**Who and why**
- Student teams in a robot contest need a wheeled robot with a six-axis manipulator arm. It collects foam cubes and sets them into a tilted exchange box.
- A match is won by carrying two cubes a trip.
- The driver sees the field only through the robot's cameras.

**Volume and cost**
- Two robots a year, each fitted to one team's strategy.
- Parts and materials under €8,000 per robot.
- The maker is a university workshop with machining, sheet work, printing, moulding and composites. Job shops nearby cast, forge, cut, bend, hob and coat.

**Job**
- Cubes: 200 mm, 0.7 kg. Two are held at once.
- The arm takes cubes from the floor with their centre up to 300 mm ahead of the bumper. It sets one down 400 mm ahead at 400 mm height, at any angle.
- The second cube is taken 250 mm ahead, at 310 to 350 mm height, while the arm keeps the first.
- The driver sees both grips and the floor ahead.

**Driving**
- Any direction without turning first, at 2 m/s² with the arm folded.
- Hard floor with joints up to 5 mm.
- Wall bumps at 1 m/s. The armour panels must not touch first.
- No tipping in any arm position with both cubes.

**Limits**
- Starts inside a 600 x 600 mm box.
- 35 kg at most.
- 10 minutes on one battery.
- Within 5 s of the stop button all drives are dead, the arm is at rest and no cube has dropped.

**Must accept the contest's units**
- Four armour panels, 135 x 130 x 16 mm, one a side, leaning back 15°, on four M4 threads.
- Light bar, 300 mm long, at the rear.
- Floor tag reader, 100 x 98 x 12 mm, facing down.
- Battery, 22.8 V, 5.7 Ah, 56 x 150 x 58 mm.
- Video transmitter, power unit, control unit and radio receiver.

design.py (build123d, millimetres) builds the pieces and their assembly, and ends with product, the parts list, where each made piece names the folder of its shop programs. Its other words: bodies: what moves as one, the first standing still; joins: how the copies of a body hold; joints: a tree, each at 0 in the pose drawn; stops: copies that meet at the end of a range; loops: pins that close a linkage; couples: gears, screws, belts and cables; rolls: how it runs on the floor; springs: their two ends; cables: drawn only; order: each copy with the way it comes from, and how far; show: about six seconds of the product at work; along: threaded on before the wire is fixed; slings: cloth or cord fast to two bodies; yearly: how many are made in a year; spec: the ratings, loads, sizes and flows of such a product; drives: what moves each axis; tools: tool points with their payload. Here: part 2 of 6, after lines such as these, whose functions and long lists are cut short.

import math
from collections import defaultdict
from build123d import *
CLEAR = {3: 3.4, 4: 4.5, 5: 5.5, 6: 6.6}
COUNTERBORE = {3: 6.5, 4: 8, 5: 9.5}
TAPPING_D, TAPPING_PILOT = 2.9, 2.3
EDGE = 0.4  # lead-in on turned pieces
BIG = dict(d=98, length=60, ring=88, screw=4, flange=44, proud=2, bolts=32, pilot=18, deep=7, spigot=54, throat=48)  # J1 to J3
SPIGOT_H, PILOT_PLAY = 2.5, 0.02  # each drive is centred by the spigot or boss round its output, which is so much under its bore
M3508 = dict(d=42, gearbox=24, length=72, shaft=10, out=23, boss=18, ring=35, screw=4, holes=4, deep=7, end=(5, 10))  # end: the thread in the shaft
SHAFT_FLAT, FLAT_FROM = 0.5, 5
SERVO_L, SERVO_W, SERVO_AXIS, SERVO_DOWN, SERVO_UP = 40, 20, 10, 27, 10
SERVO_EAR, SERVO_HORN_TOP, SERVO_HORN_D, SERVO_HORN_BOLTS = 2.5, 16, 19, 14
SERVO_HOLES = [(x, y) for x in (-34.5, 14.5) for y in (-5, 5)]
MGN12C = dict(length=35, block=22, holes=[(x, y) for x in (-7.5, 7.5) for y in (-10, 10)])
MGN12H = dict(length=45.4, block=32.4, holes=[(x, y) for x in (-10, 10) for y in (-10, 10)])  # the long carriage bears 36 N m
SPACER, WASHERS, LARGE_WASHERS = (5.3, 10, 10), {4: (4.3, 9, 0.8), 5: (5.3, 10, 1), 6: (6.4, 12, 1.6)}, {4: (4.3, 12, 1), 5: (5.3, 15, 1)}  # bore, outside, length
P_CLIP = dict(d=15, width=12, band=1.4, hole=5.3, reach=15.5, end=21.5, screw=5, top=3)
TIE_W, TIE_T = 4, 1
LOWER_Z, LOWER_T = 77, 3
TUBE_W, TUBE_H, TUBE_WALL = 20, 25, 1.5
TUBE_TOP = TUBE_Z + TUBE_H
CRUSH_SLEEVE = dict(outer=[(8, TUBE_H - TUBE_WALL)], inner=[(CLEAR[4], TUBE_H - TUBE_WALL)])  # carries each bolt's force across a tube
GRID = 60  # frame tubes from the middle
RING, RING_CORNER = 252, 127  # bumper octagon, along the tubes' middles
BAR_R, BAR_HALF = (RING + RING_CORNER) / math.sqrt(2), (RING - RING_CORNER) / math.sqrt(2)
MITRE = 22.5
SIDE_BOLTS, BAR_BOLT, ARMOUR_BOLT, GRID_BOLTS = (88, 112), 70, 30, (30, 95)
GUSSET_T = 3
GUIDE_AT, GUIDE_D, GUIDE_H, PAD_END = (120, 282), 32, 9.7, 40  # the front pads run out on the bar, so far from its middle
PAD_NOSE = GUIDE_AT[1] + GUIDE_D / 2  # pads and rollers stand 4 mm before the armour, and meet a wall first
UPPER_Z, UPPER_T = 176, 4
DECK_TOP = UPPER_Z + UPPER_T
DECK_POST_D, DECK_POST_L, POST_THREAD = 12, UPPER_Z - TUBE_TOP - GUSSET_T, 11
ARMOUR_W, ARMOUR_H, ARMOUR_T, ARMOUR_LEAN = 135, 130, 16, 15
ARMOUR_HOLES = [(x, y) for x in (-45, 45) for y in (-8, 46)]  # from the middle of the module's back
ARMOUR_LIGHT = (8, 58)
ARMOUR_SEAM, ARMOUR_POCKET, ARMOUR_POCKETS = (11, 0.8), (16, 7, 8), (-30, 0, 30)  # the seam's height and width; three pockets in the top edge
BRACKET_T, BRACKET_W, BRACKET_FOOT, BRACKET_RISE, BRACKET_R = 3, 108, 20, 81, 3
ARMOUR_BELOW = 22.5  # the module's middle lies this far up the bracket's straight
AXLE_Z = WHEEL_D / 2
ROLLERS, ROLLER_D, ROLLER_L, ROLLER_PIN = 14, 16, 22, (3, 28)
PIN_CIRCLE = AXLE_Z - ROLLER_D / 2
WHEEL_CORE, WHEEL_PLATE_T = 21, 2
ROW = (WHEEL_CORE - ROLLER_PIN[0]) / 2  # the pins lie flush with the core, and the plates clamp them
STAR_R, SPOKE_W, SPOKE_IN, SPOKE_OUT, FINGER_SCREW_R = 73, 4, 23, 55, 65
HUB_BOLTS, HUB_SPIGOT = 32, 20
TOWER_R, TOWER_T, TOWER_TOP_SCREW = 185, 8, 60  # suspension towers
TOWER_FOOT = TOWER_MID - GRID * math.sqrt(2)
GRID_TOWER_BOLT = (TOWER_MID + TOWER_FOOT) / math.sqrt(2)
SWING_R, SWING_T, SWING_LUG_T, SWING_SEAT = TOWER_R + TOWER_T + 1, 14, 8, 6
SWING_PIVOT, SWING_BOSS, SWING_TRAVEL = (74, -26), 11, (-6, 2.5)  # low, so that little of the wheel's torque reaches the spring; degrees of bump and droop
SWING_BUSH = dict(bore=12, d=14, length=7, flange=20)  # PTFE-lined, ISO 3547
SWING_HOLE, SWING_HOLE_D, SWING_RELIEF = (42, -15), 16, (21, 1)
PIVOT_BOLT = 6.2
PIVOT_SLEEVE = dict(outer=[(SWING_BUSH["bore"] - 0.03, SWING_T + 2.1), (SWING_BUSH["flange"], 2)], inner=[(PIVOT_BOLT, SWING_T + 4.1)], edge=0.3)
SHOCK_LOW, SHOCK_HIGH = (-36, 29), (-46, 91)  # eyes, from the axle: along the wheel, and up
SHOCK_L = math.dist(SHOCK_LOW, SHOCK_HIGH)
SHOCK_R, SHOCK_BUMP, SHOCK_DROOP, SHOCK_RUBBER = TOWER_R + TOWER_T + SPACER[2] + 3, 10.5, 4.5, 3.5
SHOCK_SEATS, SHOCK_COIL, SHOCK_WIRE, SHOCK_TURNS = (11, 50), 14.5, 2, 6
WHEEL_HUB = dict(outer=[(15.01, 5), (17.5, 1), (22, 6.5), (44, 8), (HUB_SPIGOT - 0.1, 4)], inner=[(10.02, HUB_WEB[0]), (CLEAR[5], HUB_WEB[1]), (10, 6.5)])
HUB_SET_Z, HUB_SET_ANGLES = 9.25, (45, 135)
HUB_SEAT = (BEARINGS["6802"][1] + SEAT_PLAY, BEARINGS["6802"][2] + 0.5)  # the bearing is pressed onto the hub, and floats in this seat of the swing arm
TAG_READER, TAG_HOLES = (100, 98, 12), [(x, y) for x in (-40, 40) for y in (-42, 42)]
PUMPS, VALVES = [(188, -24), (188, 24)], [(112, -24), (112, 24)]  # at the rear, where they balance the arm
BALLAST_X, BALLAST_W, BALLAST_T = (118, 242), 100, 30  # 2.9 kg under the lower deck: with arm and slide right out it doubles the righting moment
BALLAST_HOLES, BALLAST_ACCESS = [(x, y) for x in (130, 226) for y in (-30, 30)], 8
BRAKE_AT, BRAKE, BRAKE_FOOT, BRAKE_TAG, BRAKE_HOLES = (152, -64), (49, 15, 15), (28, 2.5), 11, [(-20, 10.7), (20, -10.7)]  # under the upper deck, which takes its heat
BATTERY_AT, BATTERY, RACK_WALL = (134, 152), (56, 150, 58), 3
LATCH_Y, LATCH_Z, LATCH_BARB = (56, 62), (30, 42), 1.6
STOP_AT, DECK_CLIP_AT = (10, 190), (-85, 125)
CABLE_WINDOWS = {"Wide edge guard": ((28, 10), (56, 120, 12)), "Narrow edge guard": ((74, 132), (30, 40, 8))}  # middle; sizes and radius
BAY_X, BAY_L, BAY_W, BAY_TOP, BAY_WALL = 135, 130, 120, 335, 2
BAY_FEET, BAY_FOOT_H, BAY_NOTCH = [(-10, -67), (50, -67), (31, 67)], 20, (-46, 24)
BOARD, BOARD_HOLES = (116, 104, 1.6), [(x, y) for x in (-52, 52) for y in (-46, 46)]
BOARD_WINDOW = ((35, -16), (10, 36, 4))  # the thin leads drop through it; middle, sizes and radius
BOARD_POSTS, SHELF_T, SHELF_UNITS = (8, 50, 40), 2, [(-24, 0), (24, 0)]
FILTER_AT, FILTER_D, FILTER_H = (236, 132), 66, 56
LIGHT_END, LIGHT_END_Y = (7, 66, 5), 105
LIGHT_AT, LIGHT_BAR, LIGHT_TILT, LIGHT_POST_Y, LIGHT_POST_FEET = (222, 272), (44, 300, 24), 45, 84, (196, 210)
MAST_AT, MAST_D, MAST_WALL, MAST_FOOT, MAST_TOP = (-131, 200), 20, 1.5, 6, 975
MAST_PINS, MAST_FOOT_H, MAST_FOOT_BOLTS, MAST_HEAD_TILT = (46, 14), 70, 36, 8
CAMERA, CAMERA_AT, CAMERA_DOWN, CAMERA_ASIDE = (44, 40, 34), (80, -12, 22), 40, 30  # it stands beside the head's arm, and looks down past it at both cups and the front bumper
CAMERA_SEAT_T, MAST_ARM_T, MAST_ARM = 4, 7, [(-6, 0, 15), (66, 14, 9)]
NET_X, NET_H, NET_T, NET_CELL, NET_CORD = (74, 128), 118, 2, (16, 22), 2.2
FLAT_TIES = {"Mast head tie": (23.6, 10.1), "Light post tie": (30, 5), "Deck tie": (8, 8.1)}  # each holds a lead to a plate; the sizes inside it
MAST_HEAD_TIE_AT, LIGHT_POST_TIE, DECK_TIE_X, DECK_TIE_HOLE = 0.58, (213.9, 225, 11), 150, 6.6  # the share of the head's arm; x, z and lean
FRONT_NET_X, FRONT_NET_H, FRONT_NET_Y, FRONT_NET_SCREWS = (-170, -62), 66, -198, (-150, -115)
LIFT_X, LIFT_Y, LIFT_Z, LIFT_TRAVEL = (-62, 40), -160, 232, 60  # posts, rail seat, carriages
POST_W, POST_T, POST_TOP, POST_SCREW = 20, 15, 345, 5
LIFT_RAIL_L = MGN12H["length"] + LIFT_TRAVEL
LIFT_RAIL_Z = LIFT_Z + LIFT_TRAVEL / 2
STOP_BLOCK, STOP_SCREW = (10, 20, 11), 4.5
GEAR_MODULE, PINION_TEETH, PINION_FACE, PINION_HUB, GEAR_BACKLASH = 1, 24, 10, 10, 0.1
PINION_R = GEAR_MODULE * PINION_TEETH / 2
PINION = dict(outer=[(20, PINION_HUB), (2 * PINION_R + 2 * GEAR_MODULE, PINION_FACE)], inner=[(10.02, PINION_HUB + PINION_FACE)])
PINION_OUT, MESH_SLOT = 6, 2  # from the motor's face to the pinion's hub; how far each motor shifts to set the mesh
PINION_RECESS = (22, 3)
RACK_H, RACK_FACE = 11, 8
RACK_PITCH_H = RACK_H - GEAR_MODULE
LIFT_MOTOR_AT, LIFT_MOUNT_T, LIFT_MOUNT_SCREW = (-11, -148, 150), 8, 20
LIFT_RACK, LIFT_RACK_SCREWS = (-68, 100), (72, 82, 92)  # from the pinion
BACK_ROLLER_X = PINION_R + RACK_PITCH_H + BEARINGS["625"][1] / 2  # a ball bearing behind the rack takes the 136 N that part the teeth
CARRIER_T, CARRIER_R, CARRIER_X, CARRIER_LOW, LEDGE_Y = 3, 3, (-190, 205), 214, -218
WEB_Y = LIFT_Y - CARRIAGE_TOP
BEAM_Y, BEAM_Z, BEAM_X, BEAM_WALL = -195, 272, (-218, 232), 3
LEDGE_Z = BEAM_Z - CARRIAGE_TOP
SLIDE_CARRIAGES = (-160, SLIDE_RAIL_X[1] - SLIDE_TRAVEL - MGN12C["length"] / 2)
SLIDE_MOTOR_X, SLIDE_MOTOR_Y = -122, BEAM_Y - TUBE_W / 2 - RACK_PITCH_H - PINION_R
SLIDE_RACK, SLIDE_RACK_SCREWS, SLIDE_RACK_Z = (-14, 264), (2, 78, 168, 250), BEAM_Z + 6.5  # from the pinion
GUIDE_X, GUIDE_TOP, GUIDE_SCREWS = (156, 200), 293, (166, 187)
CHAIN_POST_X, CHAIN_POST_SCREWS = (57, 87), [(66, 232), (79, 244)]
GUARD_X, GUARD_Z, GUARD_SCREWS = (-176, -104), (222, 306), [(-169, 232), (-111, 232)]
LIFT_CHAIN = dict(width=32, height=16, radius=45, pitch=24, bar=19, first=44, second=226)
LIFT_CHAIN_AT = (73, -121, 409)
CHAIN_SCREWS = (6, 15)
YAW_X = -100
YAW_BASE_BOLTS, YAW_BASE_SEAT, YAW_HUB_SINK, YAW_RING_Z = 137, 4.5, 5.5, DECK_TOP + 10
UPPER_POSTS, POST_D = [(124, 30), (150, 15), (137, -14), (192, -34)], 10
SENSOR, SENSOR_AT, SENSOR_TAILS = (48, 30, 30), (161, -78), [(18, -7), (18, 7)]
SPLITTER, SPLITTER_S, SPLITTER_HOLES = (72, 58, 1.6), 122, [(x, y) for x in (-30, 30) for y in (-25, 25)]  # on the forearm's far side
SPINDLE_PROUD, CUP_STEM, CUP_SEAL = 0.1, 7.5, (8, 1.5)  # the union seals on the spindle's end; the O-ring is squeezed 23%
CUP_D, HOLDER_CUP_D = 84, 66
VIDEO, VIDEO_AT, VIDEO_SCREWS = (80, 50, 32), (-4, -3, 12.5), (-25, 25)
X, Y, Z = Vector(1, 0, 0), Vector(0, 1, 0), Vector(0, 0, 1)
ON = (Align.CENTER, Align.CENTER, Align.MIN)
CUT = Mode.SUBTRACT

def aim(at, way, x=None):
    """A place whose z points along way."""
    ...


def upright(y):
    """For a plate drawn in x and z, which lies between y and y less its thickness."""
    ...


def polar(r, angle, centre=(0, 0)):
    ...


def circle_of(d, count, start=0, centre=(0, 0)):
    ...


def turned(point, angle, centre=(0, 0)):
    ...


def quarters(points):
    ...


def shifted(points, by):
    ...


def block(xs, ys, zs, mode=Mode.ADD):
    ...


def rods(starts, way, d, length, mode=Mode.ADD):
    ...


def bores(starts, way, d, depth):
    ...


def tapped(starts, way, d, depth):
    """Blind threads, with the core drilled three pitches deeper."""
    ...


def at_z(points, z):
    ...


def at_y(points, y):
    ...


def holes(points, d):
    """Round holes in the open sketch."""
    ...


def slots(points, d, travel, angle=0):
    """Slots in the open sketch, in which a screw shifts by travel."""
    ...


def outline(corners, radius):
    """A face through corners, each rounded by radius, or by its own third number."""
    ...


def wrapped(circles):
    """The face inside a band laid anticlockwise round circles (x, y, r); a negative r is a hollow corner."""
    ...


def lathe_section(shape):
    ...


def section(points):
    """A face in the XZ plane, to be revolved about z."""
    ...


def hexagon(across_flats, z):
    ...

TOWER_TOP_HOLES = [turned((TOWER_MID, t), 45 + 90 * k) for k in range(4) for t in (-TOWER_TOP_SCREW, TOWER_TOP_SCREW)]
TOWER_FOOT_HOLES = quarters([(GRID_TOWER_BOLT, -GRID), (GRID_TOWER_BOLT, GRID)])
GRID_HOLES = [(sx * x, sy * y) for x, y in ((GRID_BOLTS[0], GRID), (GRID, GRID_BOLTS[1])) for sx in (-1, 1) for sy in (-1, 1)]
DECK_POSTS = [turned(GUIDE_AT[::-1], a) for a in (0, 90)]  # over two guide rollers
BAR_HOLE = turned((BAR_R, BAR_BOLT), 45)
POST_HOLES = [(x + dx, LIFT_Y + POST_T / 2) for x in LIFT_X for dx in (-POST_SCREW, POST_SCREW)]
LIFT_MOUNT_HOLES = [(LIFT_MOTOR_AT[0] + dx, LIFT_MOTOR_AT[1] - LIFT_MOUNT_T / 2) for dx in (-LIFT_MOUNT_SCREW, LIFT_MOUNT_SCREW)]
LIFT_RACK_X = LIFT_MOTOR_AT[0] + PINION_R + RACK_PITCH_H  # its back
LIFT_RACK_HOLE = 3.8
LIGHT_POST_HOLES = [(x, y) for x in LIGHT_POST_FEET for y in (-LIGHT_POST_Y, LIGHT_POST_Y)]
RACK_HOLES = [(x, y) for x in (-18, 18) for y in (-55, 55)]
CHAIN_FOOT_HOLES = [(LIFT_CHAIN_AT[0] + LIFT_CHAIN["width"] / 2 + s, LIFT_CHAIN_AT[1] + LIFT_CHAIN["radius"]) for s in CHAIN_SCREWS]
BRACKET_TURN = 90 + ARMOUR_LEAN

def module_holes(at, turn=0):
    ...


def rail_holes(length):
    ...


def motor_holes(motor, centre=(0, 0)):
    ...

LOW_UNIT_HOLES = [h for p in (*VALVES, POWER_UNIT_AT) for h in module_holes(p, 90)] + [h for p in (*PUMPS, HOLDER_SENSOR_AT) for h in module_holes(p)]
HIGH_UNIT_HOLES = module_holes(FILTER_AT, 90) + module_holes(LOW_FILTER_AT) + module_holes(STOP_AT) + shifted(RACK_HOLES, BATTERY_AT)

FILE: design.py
# ================================================================ bought units
def make_actuator_case(size):
    """Motor, planetary stage, output bearing, encoders and driver in one ribbed can; its front face is z = 0."""
    r, length, spigot, throat = size["d"] / 2, size["length"], (size["spigot"] - PILOT_PLAY) / 2, size["throat"] / 2
    ribs = [p for k in range(4) for z in [length * (0.1 * k - 0.72)] for p in ((r, z), (r - 1, z + 1), (r - 1, z + 2), (r, z + 3))]
    with BuildPart() as case:
        revolve(section([(0, -length), (r - 1, -length), (r, 1 - length), *ribs, (r, -1), (r - 1, 0), (size["flange"] / 2 + 0.1, 0), (size["flange"] / 2 + 0.1, -8), (0, -8)]), Axis.Z)
        revolve(section([(throat, 0), (spigot, 0), (spigot, SPIGOT_H - EDGE), (spigot - EDGE, SPIGOT_H), (throat, SPIGOT_H)]), Axis.Z)
        bores(at_z(circle_of(size["ring"], 6), 0), -Z, size["screw"], size["deep"])
        bores(at_z(circle_of(size["ring"], 6), -length), Z, size["screw"], size["deep"])
        block((-7.5, 7.5), (r - 6, r), (3 - length, 10 - length), CUT)  # keyed socket for power and CAN
    return case.part


def make_actuator_output(size):
    with BuildPart() as flange:
        rods([(0, 0, -7.9)], Z, size["flange"], 7.9 + size["proud"])
        bores([(0, 0, size["proud"])], -Z, size["pilot"], 2.5)
        bores(at_z(circle_of(size["bolts"], 6), size["proud"]), -Z, size["screw"], size["deep"] + 1)
    return flange.part


def make_gearbox(motor):
    with BuildPart() as box:
        rods([(0, 0, 0)], -Z, motor["d"], motor["gearbox"])
        chamfer(box.edges().filter_by(GeomType.CIRCLE), 0.6)
        revolve(section([(motor["d"] / 2 + 1, -12), (motor["d"] / 2 - 0.6, -12), (motor["d"] / 2 - 0.6, -14), (motor["d"] / 2 + 1, -14)]), Axis.Z, mode=CUT)
        rods([(0, 0, 0)], Z, motor["boss"] - PILOT_PLAY, 1.5)
        bores([(0, 0, -8)], Z, motor["shaft"] + 0.06, 10)
        bores(at_z(motor_holes(motor), 0), -Z, motor["screw"], motor["deep"])
    return box.part


def make_motor_can(motor):
    with BuildPart() as can:
        rods([(0, 0, -motor["gearbox"])], -Z, motor["d"], motor["length"] - motor["gearbox"])
        chamfer(can.edges().filter_by(GeomType.CIRCLE).sort_by(Axis.Z)[0], 2)
        block((-5, 5), (motor["d"] / 2 - 4, motor["d"]), (3 - motor["length"], 8 - motor["length"]), CUT)  # phase and encoder plug
    return can.part


def make_motor_shaft(motor):
    r = motor["shaft"] / 2
    with BuildPart() as shaft:
        rods([(0, 0, -7.9)], Z, motor["shaft"], motor["out"] + 7.9)
        chamfer(shaft.edges().sort_by(Axis.Z)[-1], 0.4)
        block((r - SHAFT_FLAT, r), (-r, r), (FLAT_FROM, motor["out"]), CUT)
        if "end" in motor:
            bores([(0, 0, motor["out"])], -Z, *motor["end"])
    return shaft.part


def make_servo_case():
    with BuildPart() as case:  # the ears' underside is z = 0
        block((SERVO_AXIS - SERVO_L, SERVO_AXIS), (-SERVO_W / 2, SERVO_W / 2), (-SERVO_DOWN, SERVO_UP))
        fillet(case.edges().filter_by(Axis.Z), 1)
        block((SERVO_AXIS - SERVO_L - 7.5, SERVO_AXIS + 7.5), (-9, 9), (0, SERVO_EAR))
        rods([(0, 0, SERVO_UP)], Z, 13, 1.5)
        bores([(0, 0, SERVO_UP - 3)], Z, 6, 5)
        bores(at_z(SERVO_HOLES, 0), Z, CLEAR[3], SERVO_EAR)
    return case.part


def make_servo_horn():
    with BuildPart() as horn:
        rods([(0, 0, SERVO_UP - 2.9)], Z, 5.9, 6)
        rods([(0, 0, SERVO_HORN_TOP)], -Z, SERVO_HORN_D, 4)
        bores(at_z(circle_of(SERVO_HORN_BOLTS, 4, 45), SERVO_HORN_TOP), -Z, 3, 4)
    return horn.part


def make_module(length, width, height):
    """A boxed electronic unit with a row of keyed sockets in each end."""
    with BuildPart() as box:
        Box(length, width, height, align=ON)
        fillet(box.edges().filter_by(Axis.Z), 3)
        chamfer(box.edges().group_by(Axis.Z)[-1], 1)
        for end in (-1, 1):
            block((end * (length / 2 - 4), end * length / 2), (4 - width / 2, width / 2 - 4), (height / 2 - 2.5, height / 2 + 2.5), CUT)
        bores(at_z(module_holes((0, 0)), 0), Z, 3, 6)
    return box.part


def make_vacuum_sensor():
    with BuildPart() as sensor:
        add(make_module(*SENSOR))
        block((-19, 9), (-10, 10), (SENSOR[2] - 1.5, SENSOR[2]), CUT)  # display
        rods(at_z(SENSOR_TAILS, SENSOR[2]), Z, 5, 10)  # hose tails, in and out
    return sensor.part


def make_driver(length, width, height):
    with BuildPart() as box:
        Box(length, width, height, align=ON)
        fillet(box.edges().filter_by(Axis.Z), 2)
        chamfer(box.edges().group_by(Axis.Z)[-1], 1)
    return box.part


def make_brake_resistor():
    length, width, height = BRAKE
    with BuildPart() as resistor:
        Box(length, *BRAKE_FOOT, align=ON)
        Box(length, width, height, align=ON)
        fillet(resistor.edges().filter_by(Axis.X).group_by(Axis.Z)[-1], 4)
        rods([(-length / 2 - BRAKE_TAG, 0, height / 2)], X, 2.5, length + 2 * BRAKE_TAG)
        bores(at_z(BRAKE_HOLES, 0), Z, 3.2, BRAKE_FOOT[1])
    return resistor.part


def make_tag_reader():
    with BuildPart() as box:
        Box(*TAG_READER, align=ON)
        fillet(box.edges().filter_by(Axis.Z), 6)
        bores(at_z(TAG_HOLES, TAG_READER[2]), -Z, 3, 6)
    return box.part


def make_pump():
    with BuildPart() as pump:  # lies along x, with its head and hose tails at +x
        block((-25, 25), (-14, 14), (0, 8))
        rods([(-50, 0, 26)], X, 38, 66)
        block((16, 50), (-20, 20), (6, 52))
        rods([(33, -10, 52), (33, 10, 52)], Z, 5, 10)
        bores(at_z(module_holes((0, 0)), 0), Z, 3, 6)
    return pump.part


def make_valve():
    with BuildPart() as valve:
        block((-20, 20), (-10, 10), (0, 18))
        rods([(8, 0, 18)], Z, 19, 26)
        rods([(-14, -5, 18), (-14, 5, 18)], Z, 5, 10)
        bores(at_z(module_holes((0, 0)), 0), Z, 3, 6)
    return valve.part


def make_filter():
    r = FILTER_D / 2
    with BuildPart() as can:
        revolve(section([(0, 0), (r - 6, 0), (r - 6, 26), (r, 28), (r, FILTER_H), (12, FILTER_H), (10, FILTER_H - 5), (0, FILTER_H - 5)]), Axis.Z)
        fillet(can.edges().filter_by(GeomType.CIRCLE).group_by(Axis.Z)[-1].sort_by(SortBy.RADIUS)[-1], 7)
        with PolarLocations(r - 5, 18):
            Box(3, 2, 25, align=ON)
        rods([(-20, -6, 14), (-20, 6, 14)], -X, 5, 16)
        bores(at_z(module_holes((0, 0)), 0), Z, 3, 6)
    return can.part


def make_stop_station():
    with BuildPart() as station:
        Box(44, 40, 28, align=ON)
        fillet(station.edges().filter_by(Axis.Z), 4)
        revolve(section([(0, 28), (8, 28), (8, 36), (16, 38), (16, 43), (11, 46), (0, 47)]), Axis.Z)
        bores(at_z(module_holes((0, 0)), 0), Z, 3, 6)
    return station.part


def make_battery_rack():
    w, l, h = BATTERY
    with BuildPart() as rack:  # open at +y, where the battery latches in
        block((-w / 2 - RACK_WALL, w / 2 + RACK_WALL), (-l / 2 - RACK_WALL, l / 2 - 12), (0, h + 7 + RACK_WALL))
        block((-w / 2 - 0.1, w / 2 + 0.1), (-l / 2, l), (7, h + 7.1), CUT)
        block((-w, w), (-45, 45), (20, h - 6), CUT)
        for side in (-1, 1):  # two catches, ramped toward the opening
            barb = [(side * (w / 2 + 1), LATCH_Y[0]), (side * (w / 2 - LATCH_BARB), LATCH_Y[0]), (side * (w / 2 + 0.1), LATCH_Y[1]), (side * (w / 2 + 1), LATCH_Y[1])]
            extrude(Pos(0, 0, LATCH_Z[0]) * outline(barb, 0), LATCH_Z[1] - LATCH_Z[0], dir=Z)
        bores(at_z(RACK_HOLES, 0), Z, 3, 6)
    return rack.part


def make_battery():
    with BuildPart() as pack:
        Box(*BATTERY, align=ON)
        fillet(pack.edges().filter_by(Axis.Y), 4)
        for side in (-1, 1):  # notches for the rack's catches
            block((side * (BATTERY[0] / 2 - 2), side * BATTERY[0]), (LATCH_Y[0], LATCH_Y[1] + 1), (LATCH_Z[0] - 8, LATCH_Z[1] - 6), CUT)
    return pack.part


def make_armour():
    w, h = ARMOUR_W / 2, ARMOUR_H / 2
    face = outline([(-w, 6 - h), (6 - w, -h), (w - 6, -h), (w, 6 - h), (w, h - 14), (w - 14, h), (14 - w, h), (-w, h - 14)], 3)
    with BuildPart() as module:  # the back is z = 0
        extrude(face, ARMOUR_T)
        chamfer(module.edges().group_by(Axis.Z)[-1], 1.5)
        with BuildSketch(Plane.XY.offset(ARMOUR_SEAM[0])):  # between the face plate and the back shell
            add(face)
            offset(face, -ARMOUR_SEAM[1], mode=CUT)
        extrude(amount=ARMOUR_SEAM[1], mode=CUT)
        with Locations(*[(x, h, ARMOUR_T) for x in ARMOUR_POCKETS]):
            Box(*ARMOUR_POCKET, align=(Align.CENTER, Align.MAX, Align.MAX), mode=CUT)
        for side in (-1, 1):
            block((side * (w - ARMOUR_LIGHT[0] + 2), side * w), (-ARMOUR_LIGHT[1] / 2, ARMOUR_LIGHT[1] / 2), (ARMOUR_T - 8, ARMOUR_T), CUT)
        bores(at_z(ARMOUR_HOLES, 0), Z, 4, 8)
    return module.part


def make_armour_light():
    with BuildPart() as lens:
        Box(*ARMOUR_LIGHT, 10, align=ON)
        fillet(lens.edges().group_by(Axis.Z)[-1], 2)
    return lens.part


def make_light_bar():
    w, l, h = LIGHT_BAR
    with BuildPart() as bar:
        Box(w, l, h, align=ON)
        chamfer(bar.edges().filter_by(Axis.Y).group_by(Axis.Z)[0], 4)
        block((-w / 2 - 5, -w / 2), (-l / 2, l / 2), (h - 12, h))
        block((5 - w / 2, w / 2 - 5), (12 - l / 2, l / 2 - 12), (h - 3, h), CUT)
        with Locations(*[(-w / 2, y, h - 3) for y in (-LIGHT_END_Y, LIGHT_END_Y)]):
            Box(*LIGHT_END, align=ON, mode=CUT)
        bores([(x, y, 0) for x in (-9, 9) for y in (-LIGHT_POST_Y, LIGHT_POST_Y)], Z, 3, 6)
    return bar.part


def make_lens(width, length, height):
    with BuildPart() as lens:
        Box(width, length, height, align=ON)
        chamfer(lens.edges().group_by(Axis.Z)[-1], 1.5)
    return lens.part


def make_camera():
    l, w, h = CAMERA
    with BuildPart() as camera:  # looks along -x
        Box(l, w, h, align=ON)
        chamfer(camera.edges().filter_by(Axis.Y).group_by(Axis.Z)[-1], 7)
        chamfer(camera.edges().filter_by(Axis.Y).group_by(Axis.Z)[0], 3)
        fillet(camera.faces().filter_by(Plane.XZ).edges(), 1.5)
        rods([(-l / 2, 0, 15)], -X, 18, 6)
        bores([(-l / 2 - 6, 0, 15)], X, 13, 1.5)
        bores(at_z(module_holes((0, 0)), 0), Z, 3, 6)
    return camera.part


def make_video_unit():
    l, w, h = VIDEO
    with BuildPart() as unit:  # looks along +x
        Box(l, w, h)
        fillet(unit.edges().filter_by(Axis.Y).group_by(Axis.Z)[-1], 5)
        rods([(8, 0, h / 2)], Z, 30, 5)  # fan
        rods([(l / 2, 0, 0)], X, 22, 8)
        bores([(l / 2 + 8, 0, 0)], -X, 16, 1.5)
        bores([(x, -w / 2, 4 - h / 2) for x in VIDEO_SCREWS], Y, 3, 6)
    return unit.part


def make_shock_body():
    mouth = SHOCK_SEATS[0] + SHOCK_RUBBER + SHOCK_BUMP
    with BuildPart() as body:  # the lower eye is the origin, the upper lies up z; the pins run along x
        revolve(section([(1.55, mouth), (5.5, mouth), (5.5, SHOCK_SEATS[1]), (9, SHOCK_SEATS[1]), (9, SHOCK_SEATS[1] + 4), (3, SHOCK_SEATS[1] + 6), (0, SHOCK_SEATS[1] + 6), (0, SHOCK_SEATS[1] + 1), (1.55, SHOCK_SEATS[1] + 1)]), Axis.Z)
        block((-2.9, 2.9), (-3.5, 3.5), (SHOCK_SEATS[1] + 4, SHOCK_L))
        rods([(-3, 0, SHOCK_L)], X, 10, 6)
        bores([(-3, 0, SHOCK_L)], X, 5.02, 6)
    return body.part


def make_shock_rod():
    tip = SHOCK_SEATS[1] - SHOCK_BUMP - 1
    with BuildPart() as rod:
        revolve(section([(0, 3), (2.9, 3), (2.9, SHOCK_SEATS[0] - 2), (9, SHOCK_SEATS[0] - 2), (9, SHOCK_SEATS[0]), (1.5, SHOCK_SEATS[0]), (1.5, tip), (0, tip)]), Axis.Z)
        rods([(-3, 0, 0)], X, 10, 6)
        bores([(-3, 0, 0)], X, 5.02, 6)
    return rod.part


def make_shock_spring():
    height = SHOCK_SEATS[1] - SHOCK_SEATS[0] - SHOCK_WIRE
    with BuildPart() as spring:
        with BuildLine():
            coil = Helix(height / SHOCK_TURNS, height, SHOCK_COIL / 2, center=(0, 0, SHOCK_WIRE / 2))
        with BuildSketch(Plane(coil @ 0, z_dir=coil % 0)):
            Circle(SHOCK_WIRE / 2)
        sweep(is_frenet=True)
    return spring.part


def make_arm_cup():
    r = CUP_D / 2
    with BuildPart() as cup:  # its back is z = 0
        revolve(Plane.XZ * outline([(4, 0), (r, 0, 11), (r, 15, 3), (r - 4, 17, 1), (r, 19, 3), (r, 25), (r - 1.5, 25), (r - 1.5, 20, 2), (r - 7, 17, 1), (r - 2, 14, 2), (r - 2, 3, 9), (4, 3)], 0), Axis.Z)
    return cup.part


def make_arm_cup_plate():
    with BuildPart() as plate:  # M8 x 1 stem below z = 0
        revolve(section([(1.75, -CUP_STEM), (4, -CUP_STEM), (4, 0), (19, 0), (20, 1), (20, 4), (4, 4), (4, 7), (9, 7), (9, 9), (1.75, 9)]), Axis.Z)
        block((-35, -18), (-8, 8), (0, 4))
    return plate.part


def make_holder_cup():
    r = HOLDER_CUP_D / 2
    with BuildPart() as cup:
        revolve(Plane.XZ * outline([(4, 0), (r - 9, 0, 4), (r - 4, 13, 3), (r - 9, 19, 2), (r, 28), (r - 1.5, 28), (r - 12, 19, 2), (r - 7, 13, 2), (r - 11, 4, 2), (4, 4)], 0), Axis.Z)
    return cup.part


def make_holder_cup_collar():
    with BuildPart() as collar:  # M10 x 1 stem and hose tail below z = 0
        revolve(section([(1.5, -22), (2.3, -22), (2.3, -13), (5, -13), (5, 0), (14, 0), (14, 8), (21, 9), (21, 16), (4, 16), (4, 20), (9, 20.5), (9, 22), (1.5, 22)]), Axis.Z)
    return collar.part


def make_union_stem():
    with BuildPart() as stem:  # M5 thread below z = 0
        extrude(hexagon(9, 0), 5)
        rods([(0, 0, -5)], Z, 5, 18.5)
        Hole(1.2)
    return stem.part


def make_union_elbow():
    with BuildPart() as elbow:
        rods([(0, 0, 5.1)], Z, 11, 13)
        rods([(0, 0, 12.5)], X, 10, 17)
        bores([(0, 0, 5.1)], Z, 5.06, 9)
        bores([(17, 0, 12.5)], -X, 6, 10)
        bores([(0, 0, 13)], X, 2, 10)
    return elbow.part


def chain_links(chain):
    """Places along a drag chain: its bend lies about the origin toward +x, the first run below, the second above."""
    r, first, bend = chain["radius"], chain["first"], math.pi * chain["radius"]
    count = round((first + bend + chain["second"]) / chain["pitch"])
    for k in range(2 * count):
        s = (k + 1) * (first + bend + chain["second"]) / (2 * count) - first
        turn = 180 * min(max(s / bend, 0), 1)
        yield Rot(0, 0, turn) * Pos(min(s, 0) + max(s - bend, 0), -r)


def make_drag_chain(chain, foot=False):
    w, h, r, first, second = chain["width"] / 2, chain["height"] / 2, chain["radius"], chain["first"], chain["second"]
    links = list(chain_links(chain))
    with BuildPart() as part:
        with BuildSketch(Plane.XY.offset(w - 2), Plane.XY.offset(-w)):  # side plates
            with BuildLine():
                Polyline((0, -r - h), (-first, -r - h), (-first, h - r), (0, h - r))
                ThreePointArc((0, h - r), (r - h, 0), (0, r - h))
                Polyline((0, r - h), (-second, r - h), (-second, r + h), (0, r + h))
                ThreePointArc((0, r + h), (r + h, 0), (0, -r - h))
            make_face()
        extrude(amount=2)
        with Locations(*[at * Pos(0, y) for at in links[::2] for y in (1.7 - h, h - 1.1)]):  # cross bars
            Box(chain["bar"], 1.4, 2 * w - 2)
        with Locations(*[at * Pos(0, 0, z) for at in links[1:-1:2] for z in (-w, w)]):  # seams between the links
            Box(0.8, 2 * h + 2, 1.2, mode=CUT)
        for x, y in ((-first, -r), (-second, r))[:2 - foot]:  # end lugs
            block((x - 20, x), (y - h, y + h), (-w, 2 - w))
            bores([(x - s, y, -w) for s in CHAIN_SCREWS], Z, CLEAR[3], 2)
        if foot:
            block((-second - 3, -second), (r - h, r + h), (-w - 20, w))
            block((-second - 3, -second), (r - h + 2, r + h - 2), (2 - w, w - 2), CUT)
            bores([(-second, r, -w - s) for s in CHAIN_SCREWS], -X, CLEAR[3], 3)
    return part.part


# ================================================================ frame
def tube_section(wall):
    with BuildSketch(Plane.YZ) as face:
        with Locations((0, TUBE_H / 2)):
            Rectangle(TUBE_W, TUBE_H)
            Rectangle(TUBE_W - 2 * wall, TUBE_H - 2 * wall, mode=CUT)
    return face.sketch


def frame_tube(half, bolts, mitre=0):
    with BuildPart() as tube:  # a mitred tube is longer on its +y side and takes its sleeves from above, the others from below
        extrude(tube_section(TUBE_WALL), half + (TUBE_W if mitre else 0), both=True)
        for end in (-1, 1) if mitre else ():
            split(bisect_by=Plane((end * half, 0, 0), z_dir=(-end * math.cos(math.radians(mitre)), math.sin(math.radians(mitre)), 0)))
        bores([(x, 0, 0) for x in bolts], Z, CLEAR[4], TUBE_H)
        bores([(x, 0, TUBE_H - TUBE_WALL if mitre else 0) for x in bolts], Z, CRUSH_SLEEVE["outer"][0][0] + 0.1, TUBE_WALL)
    return tube.part


def make_crush_sleeve():
    with BuildPart() as sleeve:
        revolve(lathe_section(CRUSH_SLEEVE), Axis.Z)
    return sleeve.part


CROSS_TUBE_MID, CROSS_TUBE_HALF = (GRID + RING) / 2, (RING - GRID - TUBE_W) / 2
LONG_TUBE_HALF, SIDE_TUBE_HALF, BUMPER_BAR_HALF = RING - TUBE_W / 2, RING_CORNER - 0.2, BAR_HALF - 0.2


def make_long_tube():
    return frame_tube(LONG_TUBE_HALF, [end * x for end in (-1, 1) for x in (GRID_BOLTS[0], GRID_TOWER_BOLT)])


def make_cross_tube():
    return frame_tube(CROSS_TUBE_HALF, [x - CROSS_TUBE_MID for x in (GRID_BOLTS[1], GRID_TOWER_BOLT)])


def make_side_tube():
    return frame_tube(SIDE_TUBE_HALF, [end * x for end in (-1, 1) for x in (ARMOUR_BOLT, *SIDE_BOLTS)], MITRE)


def make_bumper_bar():
    return frame_tube(BUMPER_BAR_HALF, (-BAR_BOLT, BAR_BOLT), MITRE)


def on_bar(across, along):
    """A point of the bumper bar that follows the rear tube, from the bar's middle."""
    return turned((BAR_R + across, -along), 45)


GUSSET_NOSE = [(GUIDE_AT[1] + 9, GUIDE_AT[0] + y, 8) for y in (-8, 9)]


def make_corner_gusset():
    inner, outer, start = RING - TUBE_W / 2, RING + TUBE_W / 2, SIDE_BOLTS[0] - 10
    corner = [on_bar(side * TUBE_W / 2, BAR_BOLT - 10) for side in (1, -1)]
    with BuildPart() as plate:
        with BuildSketch():
            add(outline([(inner, start), (outer, start), *GUSSET_NOSE, (outer, RING_CORNER + 4), *corner, (inner, RING_CORNER - 4)], 3))
            holes([(RING, y) for y in SIDE_BOLTS] + [BAR_HOLE[::-1]], CLEAR[4])
            holes([GUIDE_AT[::-1]], CLEAR[5])
        extrude(amount=GUSSET_T)
    return plate.part


def make_corner_pad():
    outer = RING + TUBE_W / 2
    knee = (outer, (BAR_R + TUBE_W / 2) * math.sqrt(2) - outer)
    with BuildPart() as pad:  # lies against tube and bar, under a front gusset
        with BuildSketch():
            add(outline([(outer, SIDE_BOLTS[0]), *[(PAD_NOSE, y, r) for _, y, r in GUSSET_NOSE], on_bar(TUBE_W / 2 + 2, PAD_END), on_bar(TUBE_W / 2, PAD_END), knee], 0))
            holes([GUIDE_AT[::-1]], CLEAR[5])
        extrude(amount=TUBE_H)
    return pad.part


GUIDE_ROLLER = dict(outer=[(GUIDE_D, GUIDE_H)], inner=[(SPACER[1] + 0.2, GUIDE_H)], edge=0.8)


def make_guide_roller():
    with BuildPart() as roller:
        revolve(lathe_section(GUIDE_ROLLER), Axis.Z)
    return roller.part


def make_lower_deck():
    w, reach = GRID + TUBE_W / 2, RING + TUBE_W / 2
    with BuildPart() as deck:
        with BuildSketch():
            add(outline(quarters([(reach, -w), (reach, w), (w, w)]), 2))
            holes(TOWER_FOOT_HOLES + GRID_HOLES + BALLAST_HOLES + quarters([(RING, -ARMOUR_BOLT), (RING, ARMOUR_BOLT)]), CLEAR[4])
            holes(TAG_HOLES + LOW_UNIT_HOLES, CLEAR[3])
            with Locations((-150, 0)):
                RectangleRounded(164, 76, 10, mode=CUT)
            with Locations((80, 0)):
                RectangleRounded(30, 76, 8, mode=CUT)
            with Locations((14, -130)):
                RectangleRounded(48, 104, 10, mode=CUT)
        extrude(amount=LOWER_T)
    return deck.part

def make_ballast_block():
    with BuildPart() as ballast:  # the deck's underside is z = 0
        block(BALLAST_X, (-BALLAST_W / 2, BALLAST_W / 2), (-BALLAST_T, 0))
        chamfer(ballast.edges(), 1)
        tapped(at_z(BALLAST_HOLES, 0), -Z, 4, 11)
        bores(at_z([h for p in PUMPS for h in module_holes(p)], 0), -Z, BALLAST_ACCESS, BALLAST_T)  # the pumps' screws go in through these
    return ballast.part


def make_upper_deck():
    (ex, ey), (mx, my) = DECK_POSTS
    notch = [(x, y, 2) for x, y in ((LIFT_RACK_X - 18, FRONT_NET_Y), (LIFT_RACK_X - 18, LIFT_Y - 1), (LIFT_RACK_X + 6, LIFT_Y - 1), (LIFT_RACK_X + 6, FRONT_NET_Y))]
    with BuildPart() as deck:
        with BuildSketch():
            add(outline([(-215, -150), (-172, FRONT_NET_Y, 3), *notch, (185, FRONT_NET_Y), (220, -168), (220, 88), (ex + 9, ey - 16), (ex + 9, ey + 16), (262, 170), (180, 228), (-84, 228), (mx + 11, my + 9), (mx - 11, my + 9), (-160, 228), (-215, 150)], 8))
            holes([(YAW_X, 0)], BIG["d"] + 2)
            holes(TOWER_TOP_HOLES + circle_of(YAW_BASE_BOLTS, 6, 30, (YAW_X, 0)) + POST_HOLES, CLEAR[4])
            slots(LIFT_MOUNT_HOLES, CLEAR[4], MESH_SLOT)
            holes([*DECK_POSTS, (DECK_CLIP_AT[0], DECK_CLIP_AT[1] + P_CLIP["reach"])], CLEAR[5])
            holes(HIGH_UNIT_HOLES + LIGHT_POST_HOLES, CLEAR[3])
            holes([(DECK_TIE_X, FRONT_NET_Y + FLAT_TIES["Deck tie"][0] + 2)], DECK_TIE_HOLE)
            holes(shifted(BOARD_HOLES + BAY_FEET, (BAY_X, 0)) + shifted([(x, -y) for x, y in BRAKE_HOLES], BRAKE_AT) + CHAIN_FOOT_HOLES + [(x, FRONT_NET_Y + 10) for x in FRONT_NET_SCREWS], 3)
            holes(circle_of(MAST_FOOT_BOLTS * math.sqrt(2), 4, 45, MAST_AT), 4)
            with Locations((LIFT_CHAIN_AT[0], LIFT_CHAIN_AT[1] + LIFT_CHAIN["radius"])):  # cable ways
                RectangleRounded(26, 14, 5, mode=CUT)
            for middle, sizes in CABLE_WINDOWS.values():
                with Locations(middle):
                    RectangleRounded(*sizes, mode=CUT)
            with Locations((BAY_X, 0)):
                RectangleRounded(84, 92, 10, mode=CUT)
            with Locations((-16, 120)):  # lightening
                RectangleRounded(104, 64, 12, mode=CUT)
            with Locations((-125, -120)):
                RectangleRounded(56, 62, 12, mode=CUT)
            with Locations((-10, -104)):
                RectangleRounded(110, 56, 12, mode=CUT)
        extrude(amount=UPPER_T)
    return deck.part


def make_suspension_tower():
    low, high, foot = TUBE_TOP - AXLE_Z, UPPER_Z - AXLE_Z, TOWER_FOOT + 10
    gap, leg, toe = M3508["d"] / 2 + 5, SWING_PIVOT[0] + SWING_BOSS, SWING_PIVOT[1] - SWING_BOSS
    with BuildPart() as plate:  # about the wheel's axle
        with BuildSketch():
            add(outline([(-foot, low, 1), (-gap - 8, low), (-gap + 4, low + 6, 8), (gap, low + 6, 14), (gap, 0, 12), (leg - 2 * SWING_BOSS, toe, 12), (leg, toe, SWING_BOSS - 1), (leg, low, 1), (foot, low, 1), (foot, low + 18),
                         (TOWER_TOP_SCREW + 12, high, 1), (-TOWER_TOP_SCREW - 12, high, 1), (-foot, low + 18)], 4))
            add(outline([(-24, low + 20), (40, low + 20), (40, high - 14), (-24, high - 14)], 8), mode=CUT)
            for side in (-1, 1):
                add(outline([(side * x, y) for x, y in ((52, low + 12), (94, low + 12), (66, high - 22), (52, high - 22))], 4), mode=CUT)
            holes([SWING_PIVOT], PIVOT_BOLT)
            holes([SHOCK_HIGH], 5)  # reamed for the shoulder screw
        extrude(amount=TOWER_T)
        tapped([(side * TOWER_FOOT, low, TOWER_T / 2) for side in (-1, 1)], Y, 4, 13)
        tapped([(side * TOWER_TOP_SCREW, high, TOWER_T / 2) for side in (-1, 1)], -Y, 4, 9)
    return plate.part


def bend_section(thickness, radius, turn, first, second):
    """In YZ: a leg along -y that ends at the origin, a bend up through turn, and a second leg."""
    centre, outer = (0, thickness + radius), thickness + radius
    ends = [polar(r, turn - 90, centre) for r in (outer, radius)]
    with BuildSketch(Plane.YZ) as face:
        with BuildLine():
            Polyline((0, thickness), (-first, thickness), (-first, 0), (0, 0))
            for r, end in zip((outer, radius), ends):
                ThreePointArc(polar(r, -90, centre), polar(r, turn / 2 - 90, centre), end)
            Polyline(ends[0], *[polar(second, turn, end) for end in ends], ends[1])
        make_face()
    return face.sketch


ARMOUR_SEAT = aim((0, *polar(ARMOUR_BELOW, BRACKET_TURN, polar(BRACKET_T + BRACKET_R, ARMOUR_LEAN, (0, BRACKET_T + BRACKET_R)))), (0, *polar(1, ARMOUR_LEAN)), -X)


def make_armour_bracket():
    with BuildPart() as bracket:
        extrude(bend_section(BRACKET_T, BRACKET_R, BRACKET_TURN, BRACKET_FOOT, BRACKET_RISE), BRACKET_W / 2, both=True)
        bores([(side * ARMOUR_BOLT, -BRACKET_FOOT / 2, 0) for side in (-1, 1)], Z, CLEAR[4], BRACKET_T)
        with BuildSketch(Plane(ARMOUR_SEAT)):
            with Locations(*ARMOUR_HOLES):
                Circle(CLEAR[4] / 2)
            with Locations((0, 17)):
                RectangleRounded(66, 54, 8)
        extrude(amount=-BRACKET_T, mode=CUT)
    return bracket.part


def post(length, thread=4, d=POST_D):
    with BuildPart() as part:
        revolve(lathe_section(dict(outer=[(d, length)], inner=[])), Axis.Z)
        tapped([(0, 0, 0)], Z, thread, POST_THREAD)
        tapped([(0, 0, length)], -Z, thread, POST_THREAD)
    return part.part


def make_deck_post():
    return post(DECK_POST_L, 5, DECK_POST_D)


def net(xs, height, screws, d):
    (w, h), width = NET_CELL, xs[1] - xs[0]
    cut = 1 - NET_CORD * math.hypot(w, h) / (w * h)
    cells = [((i + j % 2 / 2) * w, j * h / 2) for j in range(int(2 * height / h) + 2) for i in range(int(width / w) + 2)]
    with BuildPart() as guard:
        with BuildSketch(Plane.XZ.offset(-NET_T)):
            Rectangle(width, height, align=(Align.MIN, Align.MIN))
            with Locations(*[(x + 3, y + 4) for x, y in cells]):
                Polygon((w * cut / 2, 0), (0, h * cut / 2), (-w * cut / 2, 0), (0, -h * cut / 2), mode=CUT)
        extrude(amount=NET_T)
        for x in (0, width - 3):
            extrude(Plane.YZ.offset(x) * outline([(0, 0), (11, 0), (NET_T, height), (0, height)], 0), 3)
        block((0, width), (0, NET_T), (height - 2, height))
        block((0, width), (0, NET_T), (0, 4))
        block((0, width), (0, 14), (0, 3))
        bores([(x - xs[0], 10, 0) for x in screws], Z, CLEAR[d], 3)
    return guard.part


def make_side_net():
    return net(NET_X, NET_H, SIDE_BOLTS, 4)


def make_front_net():
    return net(FRONT_NET_X, FRONT_NET_H, FRONT_NET_SCREWS, 3)


# ================================================================ wheels
def wheel_rim(turn):
    """Fingers between the rollers' pockets."""
    with BuildSketch() as face:
        Circle(STAR_R)
        with PolarLocations(PIN_CIRCLE - ROLLER_D / 2 - 0.8 + 12, ROLLERS, turn):
            RectangleRounded(24, ROLLER_L + 1, 1, mode=CUT)
    return face.sketch


def wheel_star(turn):
    side = [(r, r * math.tan(math.pi / ROLLERS) - SPOKE_W / 2) for r in (SPOKE_IN, SPOKE_OUT)]
    with BuildSketch() as face:
        add(wheel_rim(turn))
        with PolarLocations(0, ROLLERS):
            add(outline([*[(x, -y) for x, y in side], *side[::-1]], 2), mode=CUT)
        holes([(0, 0)], HUB_SPIGOT + 0.1)
        holes(circle_of(HUB_BOLTS, 4), CLEAR[4])
    return face.sketch


FINGER_SCREWS = circle_of(2 * FINGER_SCREW_R, ROLLERS, 180 / ROLLERS)


def make_wheel_plate():
    with BuildPart() as plate:
        with BuildSketch():
            add(wheel_star(0))
            holes(FINGER_SCREWS, 3.2)
        extrude(amount=WHEEL_PLATE_T)
    return plate.part


def make_wheel_ring():
    with BuildPart() as ring:  # shuts the inner row of rollers in
        with BuildSketch():
            add(wheel_rim(0))
            holes([(0, 0)], 2 * SPOKE_OUT)
            holes(FINGER_SCREWS, 3.2)
        extrude(amount=WHEEL_PLATE_T)
    return ring.part


def make_wheel_core():
    half, pin = WHEEL_CORE / 2, ROLLER_PIN[0]
    with BuildPart() as core:
        for side, turn in ((1, 0), (-1, 90)):  # the second row lies half a roller on
            extrude(wheel_star(turn), half, dir=(0, 0, side))
        for side, turn in ((1, 0), (-1, 90)):
            with Locations((0, 0, side * ROW)):
                with PolarLocations(PIN_CIRCLE, ROLLERS, turn):
                    Box(pin + 0.04, ROLLER_PIN[1] + 0.4, pin, mode=CUT)
            bores(at_z([turned(p, turn) for p in FINGER_SCREWS], side * half), -side * Z, TAPPING_PILOT, 9)
    return core.part


def make_wheel_roller():
    end, bore = math.sqrt(AXLE_Z ** 2 - (ROLLER_L / 2) ** 2) - PIN_CIRCLE, ROLLER_PIN[0] / 2 + 0.025
    with BuildPart() as roller:  # its crown follows the wheel's circle; the bush runs its whole length
        with BuildSketch(Plane.XZ):
            with BuildLine():
                Polyline((end, ROLLER_L / 2), (bore, ROLLER_L / 2), (bore, -ROLLER_L / 2), (end, -ROLLER_L / 2))
                ThreePointArc((end, -ROLLER_L / 2), (ROLLER_D / 2, 0), (end, ROLLER_L / 2))
            make_face()
        revolve(axis=Axis.Z)
    return roller.part


def make_wheel_hub():
    with BuildPart() as hub:
        revolve(lathe_section(WHEEL_HUB), Axis.Z)
        bores(at_z(circle_of(HUB_BOLTS, 4), 12.5), Z, 4, 8)
        for angle in HUB_SET_ANGLES:
            bores([(0, 0, HUB_SET_Z)], polar(1, angle), 4, 12)
    return hub.part


def swing_outline(lug):
    """The lug for the shock stands out of the lower step only."""
    hub = (0, 0, 25)
    return wrapped([hub, (*SWING_PIVOT, SWING_BOSS)] + [hub, (*SHOCK_LOW, 6.5)] * lug)


def make_swing_arm():
    with BuildPart() as arm:
        extrude(swing_outline(False), SWING_T)
        extrude(swing_outline(True), SWING_LUG_T)
        Hole(M3508["boss"] / 2)  # centres the motor on the bearing
        bores([(0, 0, SWING_T)], -Z, SWING_RELIEF[0], HUB_SEAT[1] + SWING_RELIEF[1])
        bores([(0, 0, SWING_T)], -Z, *HUB_SEAT)
        bores([(*SWING_PIVOT, 0)], Z, SWING_BUSH["d"], SWING_T)
        bores([(*SHOCK_LOW, 0)], Z, 4, SWING_LUG_T)
        with Locations(*at_z(motor_holes(M3508), SWING_T)):
            CounterBoreHole(CLEAR[4] / 2, COUNTERBORE[4] / 2, SWING_T - SWING_SEAT)
        bores([(*SWING_HOLE, 0)], Z, SWING_HOLE_D, SWING_T)
    return arm.part


def make_pivot_sleeve():
    with BuildPart() as sleeve:
        revolve(lathe_section(PIVOT_SLEEVE), Axis.Z)
    return sleeve.part


# ================================================================ fittings on the deck
def make_shelf():
    with BuildPart() as shelf:
        with BuildSketch():
            RectangleRounded(*BOARD[:2], 4)
            holes(BOARD_HOLES + [h for p in SHELF_UNITS for h in module_holes(p, 90)], CLEAR[3])
            with Locations((0, -42), (0, 42)):
                RectangleRounded(80, 10, 4, mode=CUT)
        extrude(amount=SHELF_T)
    return shelf.part


def make_power_board():
    with BuildPart() as board:
        with BuildSketch():
            RectangleRounded(*BOARD[:2], 3)
            holes(BOARD_HOLES, 3.2)
            with Locations(BOARD_WINDOW[0]):
                RectangleRounded(*BOARD_WINDOW[1], mode=CUT)
        extrude(amount=BOARD[2])
    return board.part


def make_bus_splitter():
    with BuildPart() as board:
        with BuildSketch():
            RectangleRounded(*SPLITTER[:2], 3)
            holes(SPLITTER_HOLES, 3.2)
        extrude(amount=SPLITTER[2])
    return board.part


def make_slotted_cover():
    l, w, h = BAY_L / 2, BAY_W / 2, BAY_TOP - DECK_TOP
    with BuildPart() as cover:
        block((-l, l), (-w, w), (0, h))
        block((BAY_WALL - l, l - BAY_WALL), (BAY_WALL - w, w - BAY_WALL), (0, h - BAY_WALL), CUT)
        for x, y in BAY_FEET:
            block((x - 6, x + 6), (math.copysign(w, y), y + math.copysign(6, y)), (0, BAY_FOOT_H))
        bores(at_z(BAY_FEET, 0), Z, CLEAR[3], BAY_FOOT_H)
        with Locations((0, 0, h)):
            with GridLocations(1, 16, 1, 7):
                Box(BAY_L - 18, 8, 3 * BAY_WALL, mode=CUT)
        with Locations((l, 0, h - 38), (l, 0, h - 104), (-l, 0, h - 38)):
            with GridLocations(1, 16, 1, 7):
                Box(3 * BAY_WALL, 8, 56, mode=CUT)
        block((-l - 1, 4 - l), (-42, 42), (0, 60), CUT)  # both cable ways are open below, so the cover lifts off the wired board
        block(BAY_NOTCH, (w - 4, w + 1), (0, 56), CUT)
    return cover.part


LIGHT_SEAT = aim((LIGHT_AT[0], 0, LIGHT_AT[1]), (math.sin(math.radians(LIGHT_TILT)), 0, math.cos(math.radians(LIGHT_TILT))), (math.cos(math.radians(LIGHT_TILT)), 0, -math.sin(math.radians(LIGHT_TILT))))


def make_light_bar_post():
    x0, x1 = LIGHT_POST_FEET[0] - 6, LIGHT_POST_FEET[1] + 6
    top = [((LIGHT_SEAT * Pos(s, 0, -2)).position.X, (LIGHT_SEAT * Pos(s, 0, -2)).position.Z) for s in (15, -15)]
    with BuildPart() as part:
        extrude(upright(10) * outline([(x0, DECK_TOP), (x1, DECK_TOP), *top], 0), 5)
        block((x0, x1), (-6, 10), (DECK_TOP, DECK_TOP + 12))
        with Locations(LIGHT_SEAT):
            block((-16, 16), (-6, 10), (-4, 0))
            bores([(x, 0, 0) for x in (-9, 9)], -Z, CLEAR[3], 4)
        bores([(x, 0, DECK_TOP) for x in LIGHT_POST_FEET], Z, TAPPING_PILOT, 11)
    return part.part


MAST_L = MAST_TOP - DECK_TOP - MAST_FOOT
MAST_ARM_TOP = Rot(0, -MAST_HEAD_TILT, 0) * Pos(0, 0, 9)
CAMERA_SEAT = Pos(CAMERA_AT) * Rot(0, 0, CAMERA_ASIDE) * Rot(0, -CAMERA_DOWN, 0)


def make_mast_tube():
    with BuildPart() as tube:
        Cylinder(MAST_D / 2, MAST_L, align=ON)
        Hole(MAST_D / 2 - MAST_WALL)
        bores([(0, -MAST_D, MAST_PINS[0] - MAST_FOOT), (0, -MAST_D, MAST_L - MAST_PINS[1])], Y, CLEAR[4], 2 * MAST_D)
    return tube.part


def make_mast_tie(reach):
    with BuildPart() as tie:
        with BuildSketch():
            add(wrapped([(0, 0, MAST_D / 2 + TIE_T), (reach, 0, 2 + TIE_T)]))
            add(wrapped([(0, 0, MAST_D / 2), (reach, 0, 2)]), mode=CUT)
        extrude(amount=TIE_W / 2, both=True)
        block((reach + 2.5, reach + 6), (-2.5, 2.5), (-2.5, 2.5))
    return tie.part


def make_harness_tie(d):
    with BuildPart() as tie:
        Cylinder(d / 2 + TIE_T, TIE_W)
        block((d / 2, d / 2 + 4.5), (-2.5, 2.5), (-2.5, 2.5))
        Hole(d / 2)
    return tie.part


def make_mast_foot():
    with BuildPart() as foot:
        Box(MAST_FOOT_BOLTS + 14, MAST_FOOT_BOLTS + 14, MAST_FOOT, align=ON)
        fillet(foot.edges().filter_by(Axis.Z), 6)
        Box(28, 28, MAST_FOOT_H, align=ON)
        fillet(foot.edges().filter_by(Axis.Z).group_by(Axis.Z)[-1], 8)
        revolve(section([(0, MAST_FOOT), (MAST_D / 2 + 0.1, MAST_FOOT), (MAST_D / 2 + 0.1, MAST_FOOT_H - 1), (MAST_D / 2 + 1, MAST_FOOT_H), (0, MAST_FOOT_H)]), Axis.Z, mode=CUT)
        bores(at_z(circle_of(MAST_FOOT_BOLTS * math.sqrt(2), 4, 45), 0), Z, CLEAR[4], MAST_FOOT)
        bores([(0, -14, MAST_PINS[0])], Y, CLEAR[4], 28)
    return foot.part


def make_mast_head():
    with BuildPart() as head:  # the tube ends at z = 0
        rods([(0, 0, -34)], Z, 25, 38)
        rods([(0, 0, -32)], Z, 27, 7)  # collar
        rods([(0, -14, -MAST_PINS[1])], Y, 10, 28)
        extrude(MAST_ARM_TOP * wrapped(MAST_ARM), -MAST_ARM_T)
        revolve(section([(0, 0), (MAST_D / 2 + 0.1, 0), (MAST_D / 2 + 0.1, -33), (MAST_D / 2 + 0.8, -34), (0, -34)]), Axis.Z, mode=CUT)
        bores([(0, -14, -MAST_PINS[1])], Y, CLEAR[4], 28)
        with Locations(CAMERA_SEAT):  # the seat ends behind the lens, and a knuckle joins it to the arm
            block((3 - CAMERA[0] / 2, CAMERA[0] / 2 - 3), (-10, CAMERA[1] / 2 + 4), (-CAMERA_SEAT_T, 0))
            rods([(0, CAMERA[1] / 2 + 1, -CAMERA_SEAT_T)], Y, 16, 18)
            bores(at_z(module_holes((0, 0)), 0), -Z, CLEAR[3], CAMERA_SEAT_T)
    return head.part


# ================================================================ lift and side slide
LIFT_STOPS = [LIFT_RAIL_Z + end * (LIFT_RAIL_L + STOP_BLOCK[0]) / 2 for end in (-1, 1)]


def make_lift_post():
    with BuildPart() as bar:  # the rail's seat is y = 0
        block((-POST_W / 2, POST_W / 2), (0, POST_T), (0, POST_TOP - DECK_TOP))
        tapped([(x, POST_T / 2, 0) for x in (-POST_SCREW, POST_SCREW)], Z, 4, 13)
        tapped([(0, 0, LIFT_RAIL_Z + s - DECK_TOP) for s in rail_holes(LIFT_RAIL_L)], Y, 3, 8)
        tapped([(x, 0, z - DECK_TOP) for x in (-STOP_SCREW, STOP_SCREW) for z in LIFT_STOPS], Y, 3, 8)
    return bar.part


def make_stop_block():
    with BuildPart() as stop:
        Box(*STOP_BLOCK, align=ON)
        with Locations(*[(0, y, STOP_BLOCK[2]) for y in (-STOP_SCREW, STOP_SCREW)]):
            CounterBoreHole(CLEAR[3] / 2, 3.1, 5)
    return stop.part


def make_lift_motor_mount():
    top = UPPER_Z - LIFT_MOTOR_AT[2]
    with BuildPart() as plate:
        with BuildSketch():
            add(outline([(-26, top, 1), (-26, -22, 12), (26, -22, 12), (BACK_ROLLER_X + 9, -6, 8), (BACK_ROLLER_X + 9, 6, 8), (26, top, 1)], 0))
            holes([(0, 0)], M3508["boss"])
            holes([(BACK_ROLLER_X, 0)], 5)
            holes(motor_holes(M3508), CLEAR[4])
        extrude(amount=LIFT_MOUNT_T)
        bores([(0, 0, LIFT_MOUNT_T)], -Z, *PINION_RECESS)
        tapped([(x, top, LIFT_MOUNT_T / 2) for x in (-LIFT_MOUNT_SCREW, LIFT_MOUNT_SCREW)], -Y, 4, 9)
    return plate.part


def make_pinion():
    base, root = PINION_R * math.cos(math.radians(20)), PINION_R - 1.25 * GEAR_MODULE

    def involute(r):
        angle = math.acos(min(base / r, 1))
        return math.degrees(math.tan(angle) - angle)

    half = math.degrees((math.pi * GEAR_MODULE - GEAR_BACKLASH) / 4 / PINION_R) + involute(PINION_R)
    radii = [base, PINION_R, PINION_R + 0.6 * GEAR_MODULE, PINION_R + 1.2 * GEAR_MODULE]
    flanks = [[polar(r, way * (180 / PINION_TEETH - half + involute(r))) for r in radii] for way in (1, -1)]
    with BuildSketch() as gap:
        with BuildLine():
            for flank in flanks:
                Spline(*flank)
            Line(flanks[0][-1], flanks[1][-1])
            Polyline(flanks[0][0], *[polar(root, way * (180 / PINION_TEETH - half) * 0.85) for way in (1, -1)], flanks[1][0])
        make_face()
    with BuildPart() as gear:
        revolve(lathe_section(PINION), Axis.Z)
        with BuildSketch(Plane.XY.offset(PINION_HUB)):
            with PolarLocations(0, PINION_TEETH, 180 / PINION_TEETH):
                add(gap.sketch)
        extrude(amount=PINION_FACE, mode=CUT)
        for way in (X, Y):
            bores([(0, 0, PINION_HUB / 2)], way, 4, PINION_R)
    return gear.part


def rack_gaps(span):
    """A gap lies at x = 0."""
    pitch, slope = math.pi * GEAR_MODULE, math.tan(math.radians(20))
    flank = [((pitch + GEAR_BACKLASH) / 4 + h * slope, RACK_PITCH_H + h) for h in (-1.25 * GEAR_MODULE, 1.1 * GEAR_MODULE)]
    with BuildSketch(Plane.XZ) as face:
        with Locations(*[(k * pitch, 0) for k in range(math.floor(span[0] / pitch), math.ceil(span[1] / pitch) + 1)]):
            Polygon(*flank, *[(-x, z) for x, z in flank[::-1]], align=None)
    return face.sketch


def make_slide_rack():
    with BuildPart() as rack:
        block(SLIDE_RACK, (-RACK_FACE / 2, RACK_FACE / 2), (0, RACK_H))
        extrude(rack_gaps(SLIDE_RACK), RACK_FACE, both=True, mode=CUT)
        tapped([(x, 0, 0) for x in SLIDE_RACK_SCREWS], Z, 3, 6)
    return rack.part


def make_lift_rack():
    with BuildPart() as rack:
        block(LIFT_RACK, (-RACK_FACE / 2, RACK_FACE / 2), (0, RACK_H))
        extrude(rack_gaps(LIFT_RACK), RACK_FACE, both=True, mode=CUT)
        bores([(x, -RACK_FACE / 2, LIFT_RACK_HOLE) for x in LIFT_RACK_SCREWS], Y, 3, RACK_FACE)
    return rack.part


WEB_HOLES = [(x + b, LIFT_Z + a) for x in LIFT_X for a, b in MGN12H["holes"]]
WEB_RACK_HOLES = [(LIFT_RACK_X - LIFT_RACK_HOLE, LIFT_MOTOR_AT[2] + s) for s in LIFT_RACK_SCREWS]
LEDGE_HOLES = [(x + a, BEAM_Y + b) for x in SLIDE_CARRIAGES for a, b in MGN12C["holes"]]
GUIDE_HOLES = [(x, LEDGE_Y + 6) for x in (GUIDE_X[0] + 5, GUIDE_X[1] - 5)]
SLIDE_MOTOR_SCREWS = [polar(M3508["ring"] / 2, a) for a in (180, 270, 0)]  # the motor's fourth hole lies under the rack, and stays empty
CARRIER_BEND = (WEB_Y - CARRIER_T - CARRIER_R, LEDGE_Z - CARRIER_T - CARRIER_R)
CARRIER_FRAME = Pos(CARRIER_X[0], CARRIER_BEND[0], LEDGE_Z) * Rot(0, 180, 0)


def make_slide_carrier():
    tab = [(SLIDE_MOTOR_X + x, y, r) for x, y, r in ((-26, LEDGE_Y + 4, 0), (-26, SLIDE_MOTOR_Y - 24, 12), (26, SLIDE_MOTOR_Y - 24, 12), (26, LEDGE_Y + 4, 0))]
    with BuildPart() as carrier:  # ledge on top, web hanging at its far edge
        profile = bend_section(CARRIER_T, CARRIER_R, 90, CARRIER_BEND[0] - LEDGE_Y, CARRIER_BEND[1] - CARRIER_LOW)
        extrude(CARRIER_FRAME * profile, CARRIER_X[1] - CARRIER_X[0], dir=X)
        extrude(Pos(0, 0, LEDGE_Z) * outline(tab, 0), -CARRIER_T)
        bores(at_y(WEB_HOLES + WEB_RACK_HOLES + CHAIN_POST_SCREWS + GUARD_SCREWS, WEB_Y), -Y, CLEAR[3], CARRIER_T)
        bores(at_y([(x, LIFT_Z) for x in (-140, -26, 110, 140, 170)], WEB_Y), -Y, 20, CARRIER_T)
        bores(at_z(LEDGE_HOLES + GUIDE_HOLES, LEDGE_Z), -Z, CLEAR[3], CARRIER_T)
        with BuildSketch(Plane((SLIDE_MOTOR_X, SLIDE_MOTOR_Y, LEDGE_Z))):  # slots, to set the mesh
            SlotOverall(M3508["boss"] + 0.4 + MESH_SLOT, M3508["boss"] + 0.4, rotation=90)
            with Locations(*SLIDE_MOTOR_SCREWS):
                SlotOverall(CLEAR[4] + MESH_SLOT, CLEAR[4], rotation=90)
        extrude(amount=-CARRIER_T, mode=CUT)
    return carrier.part
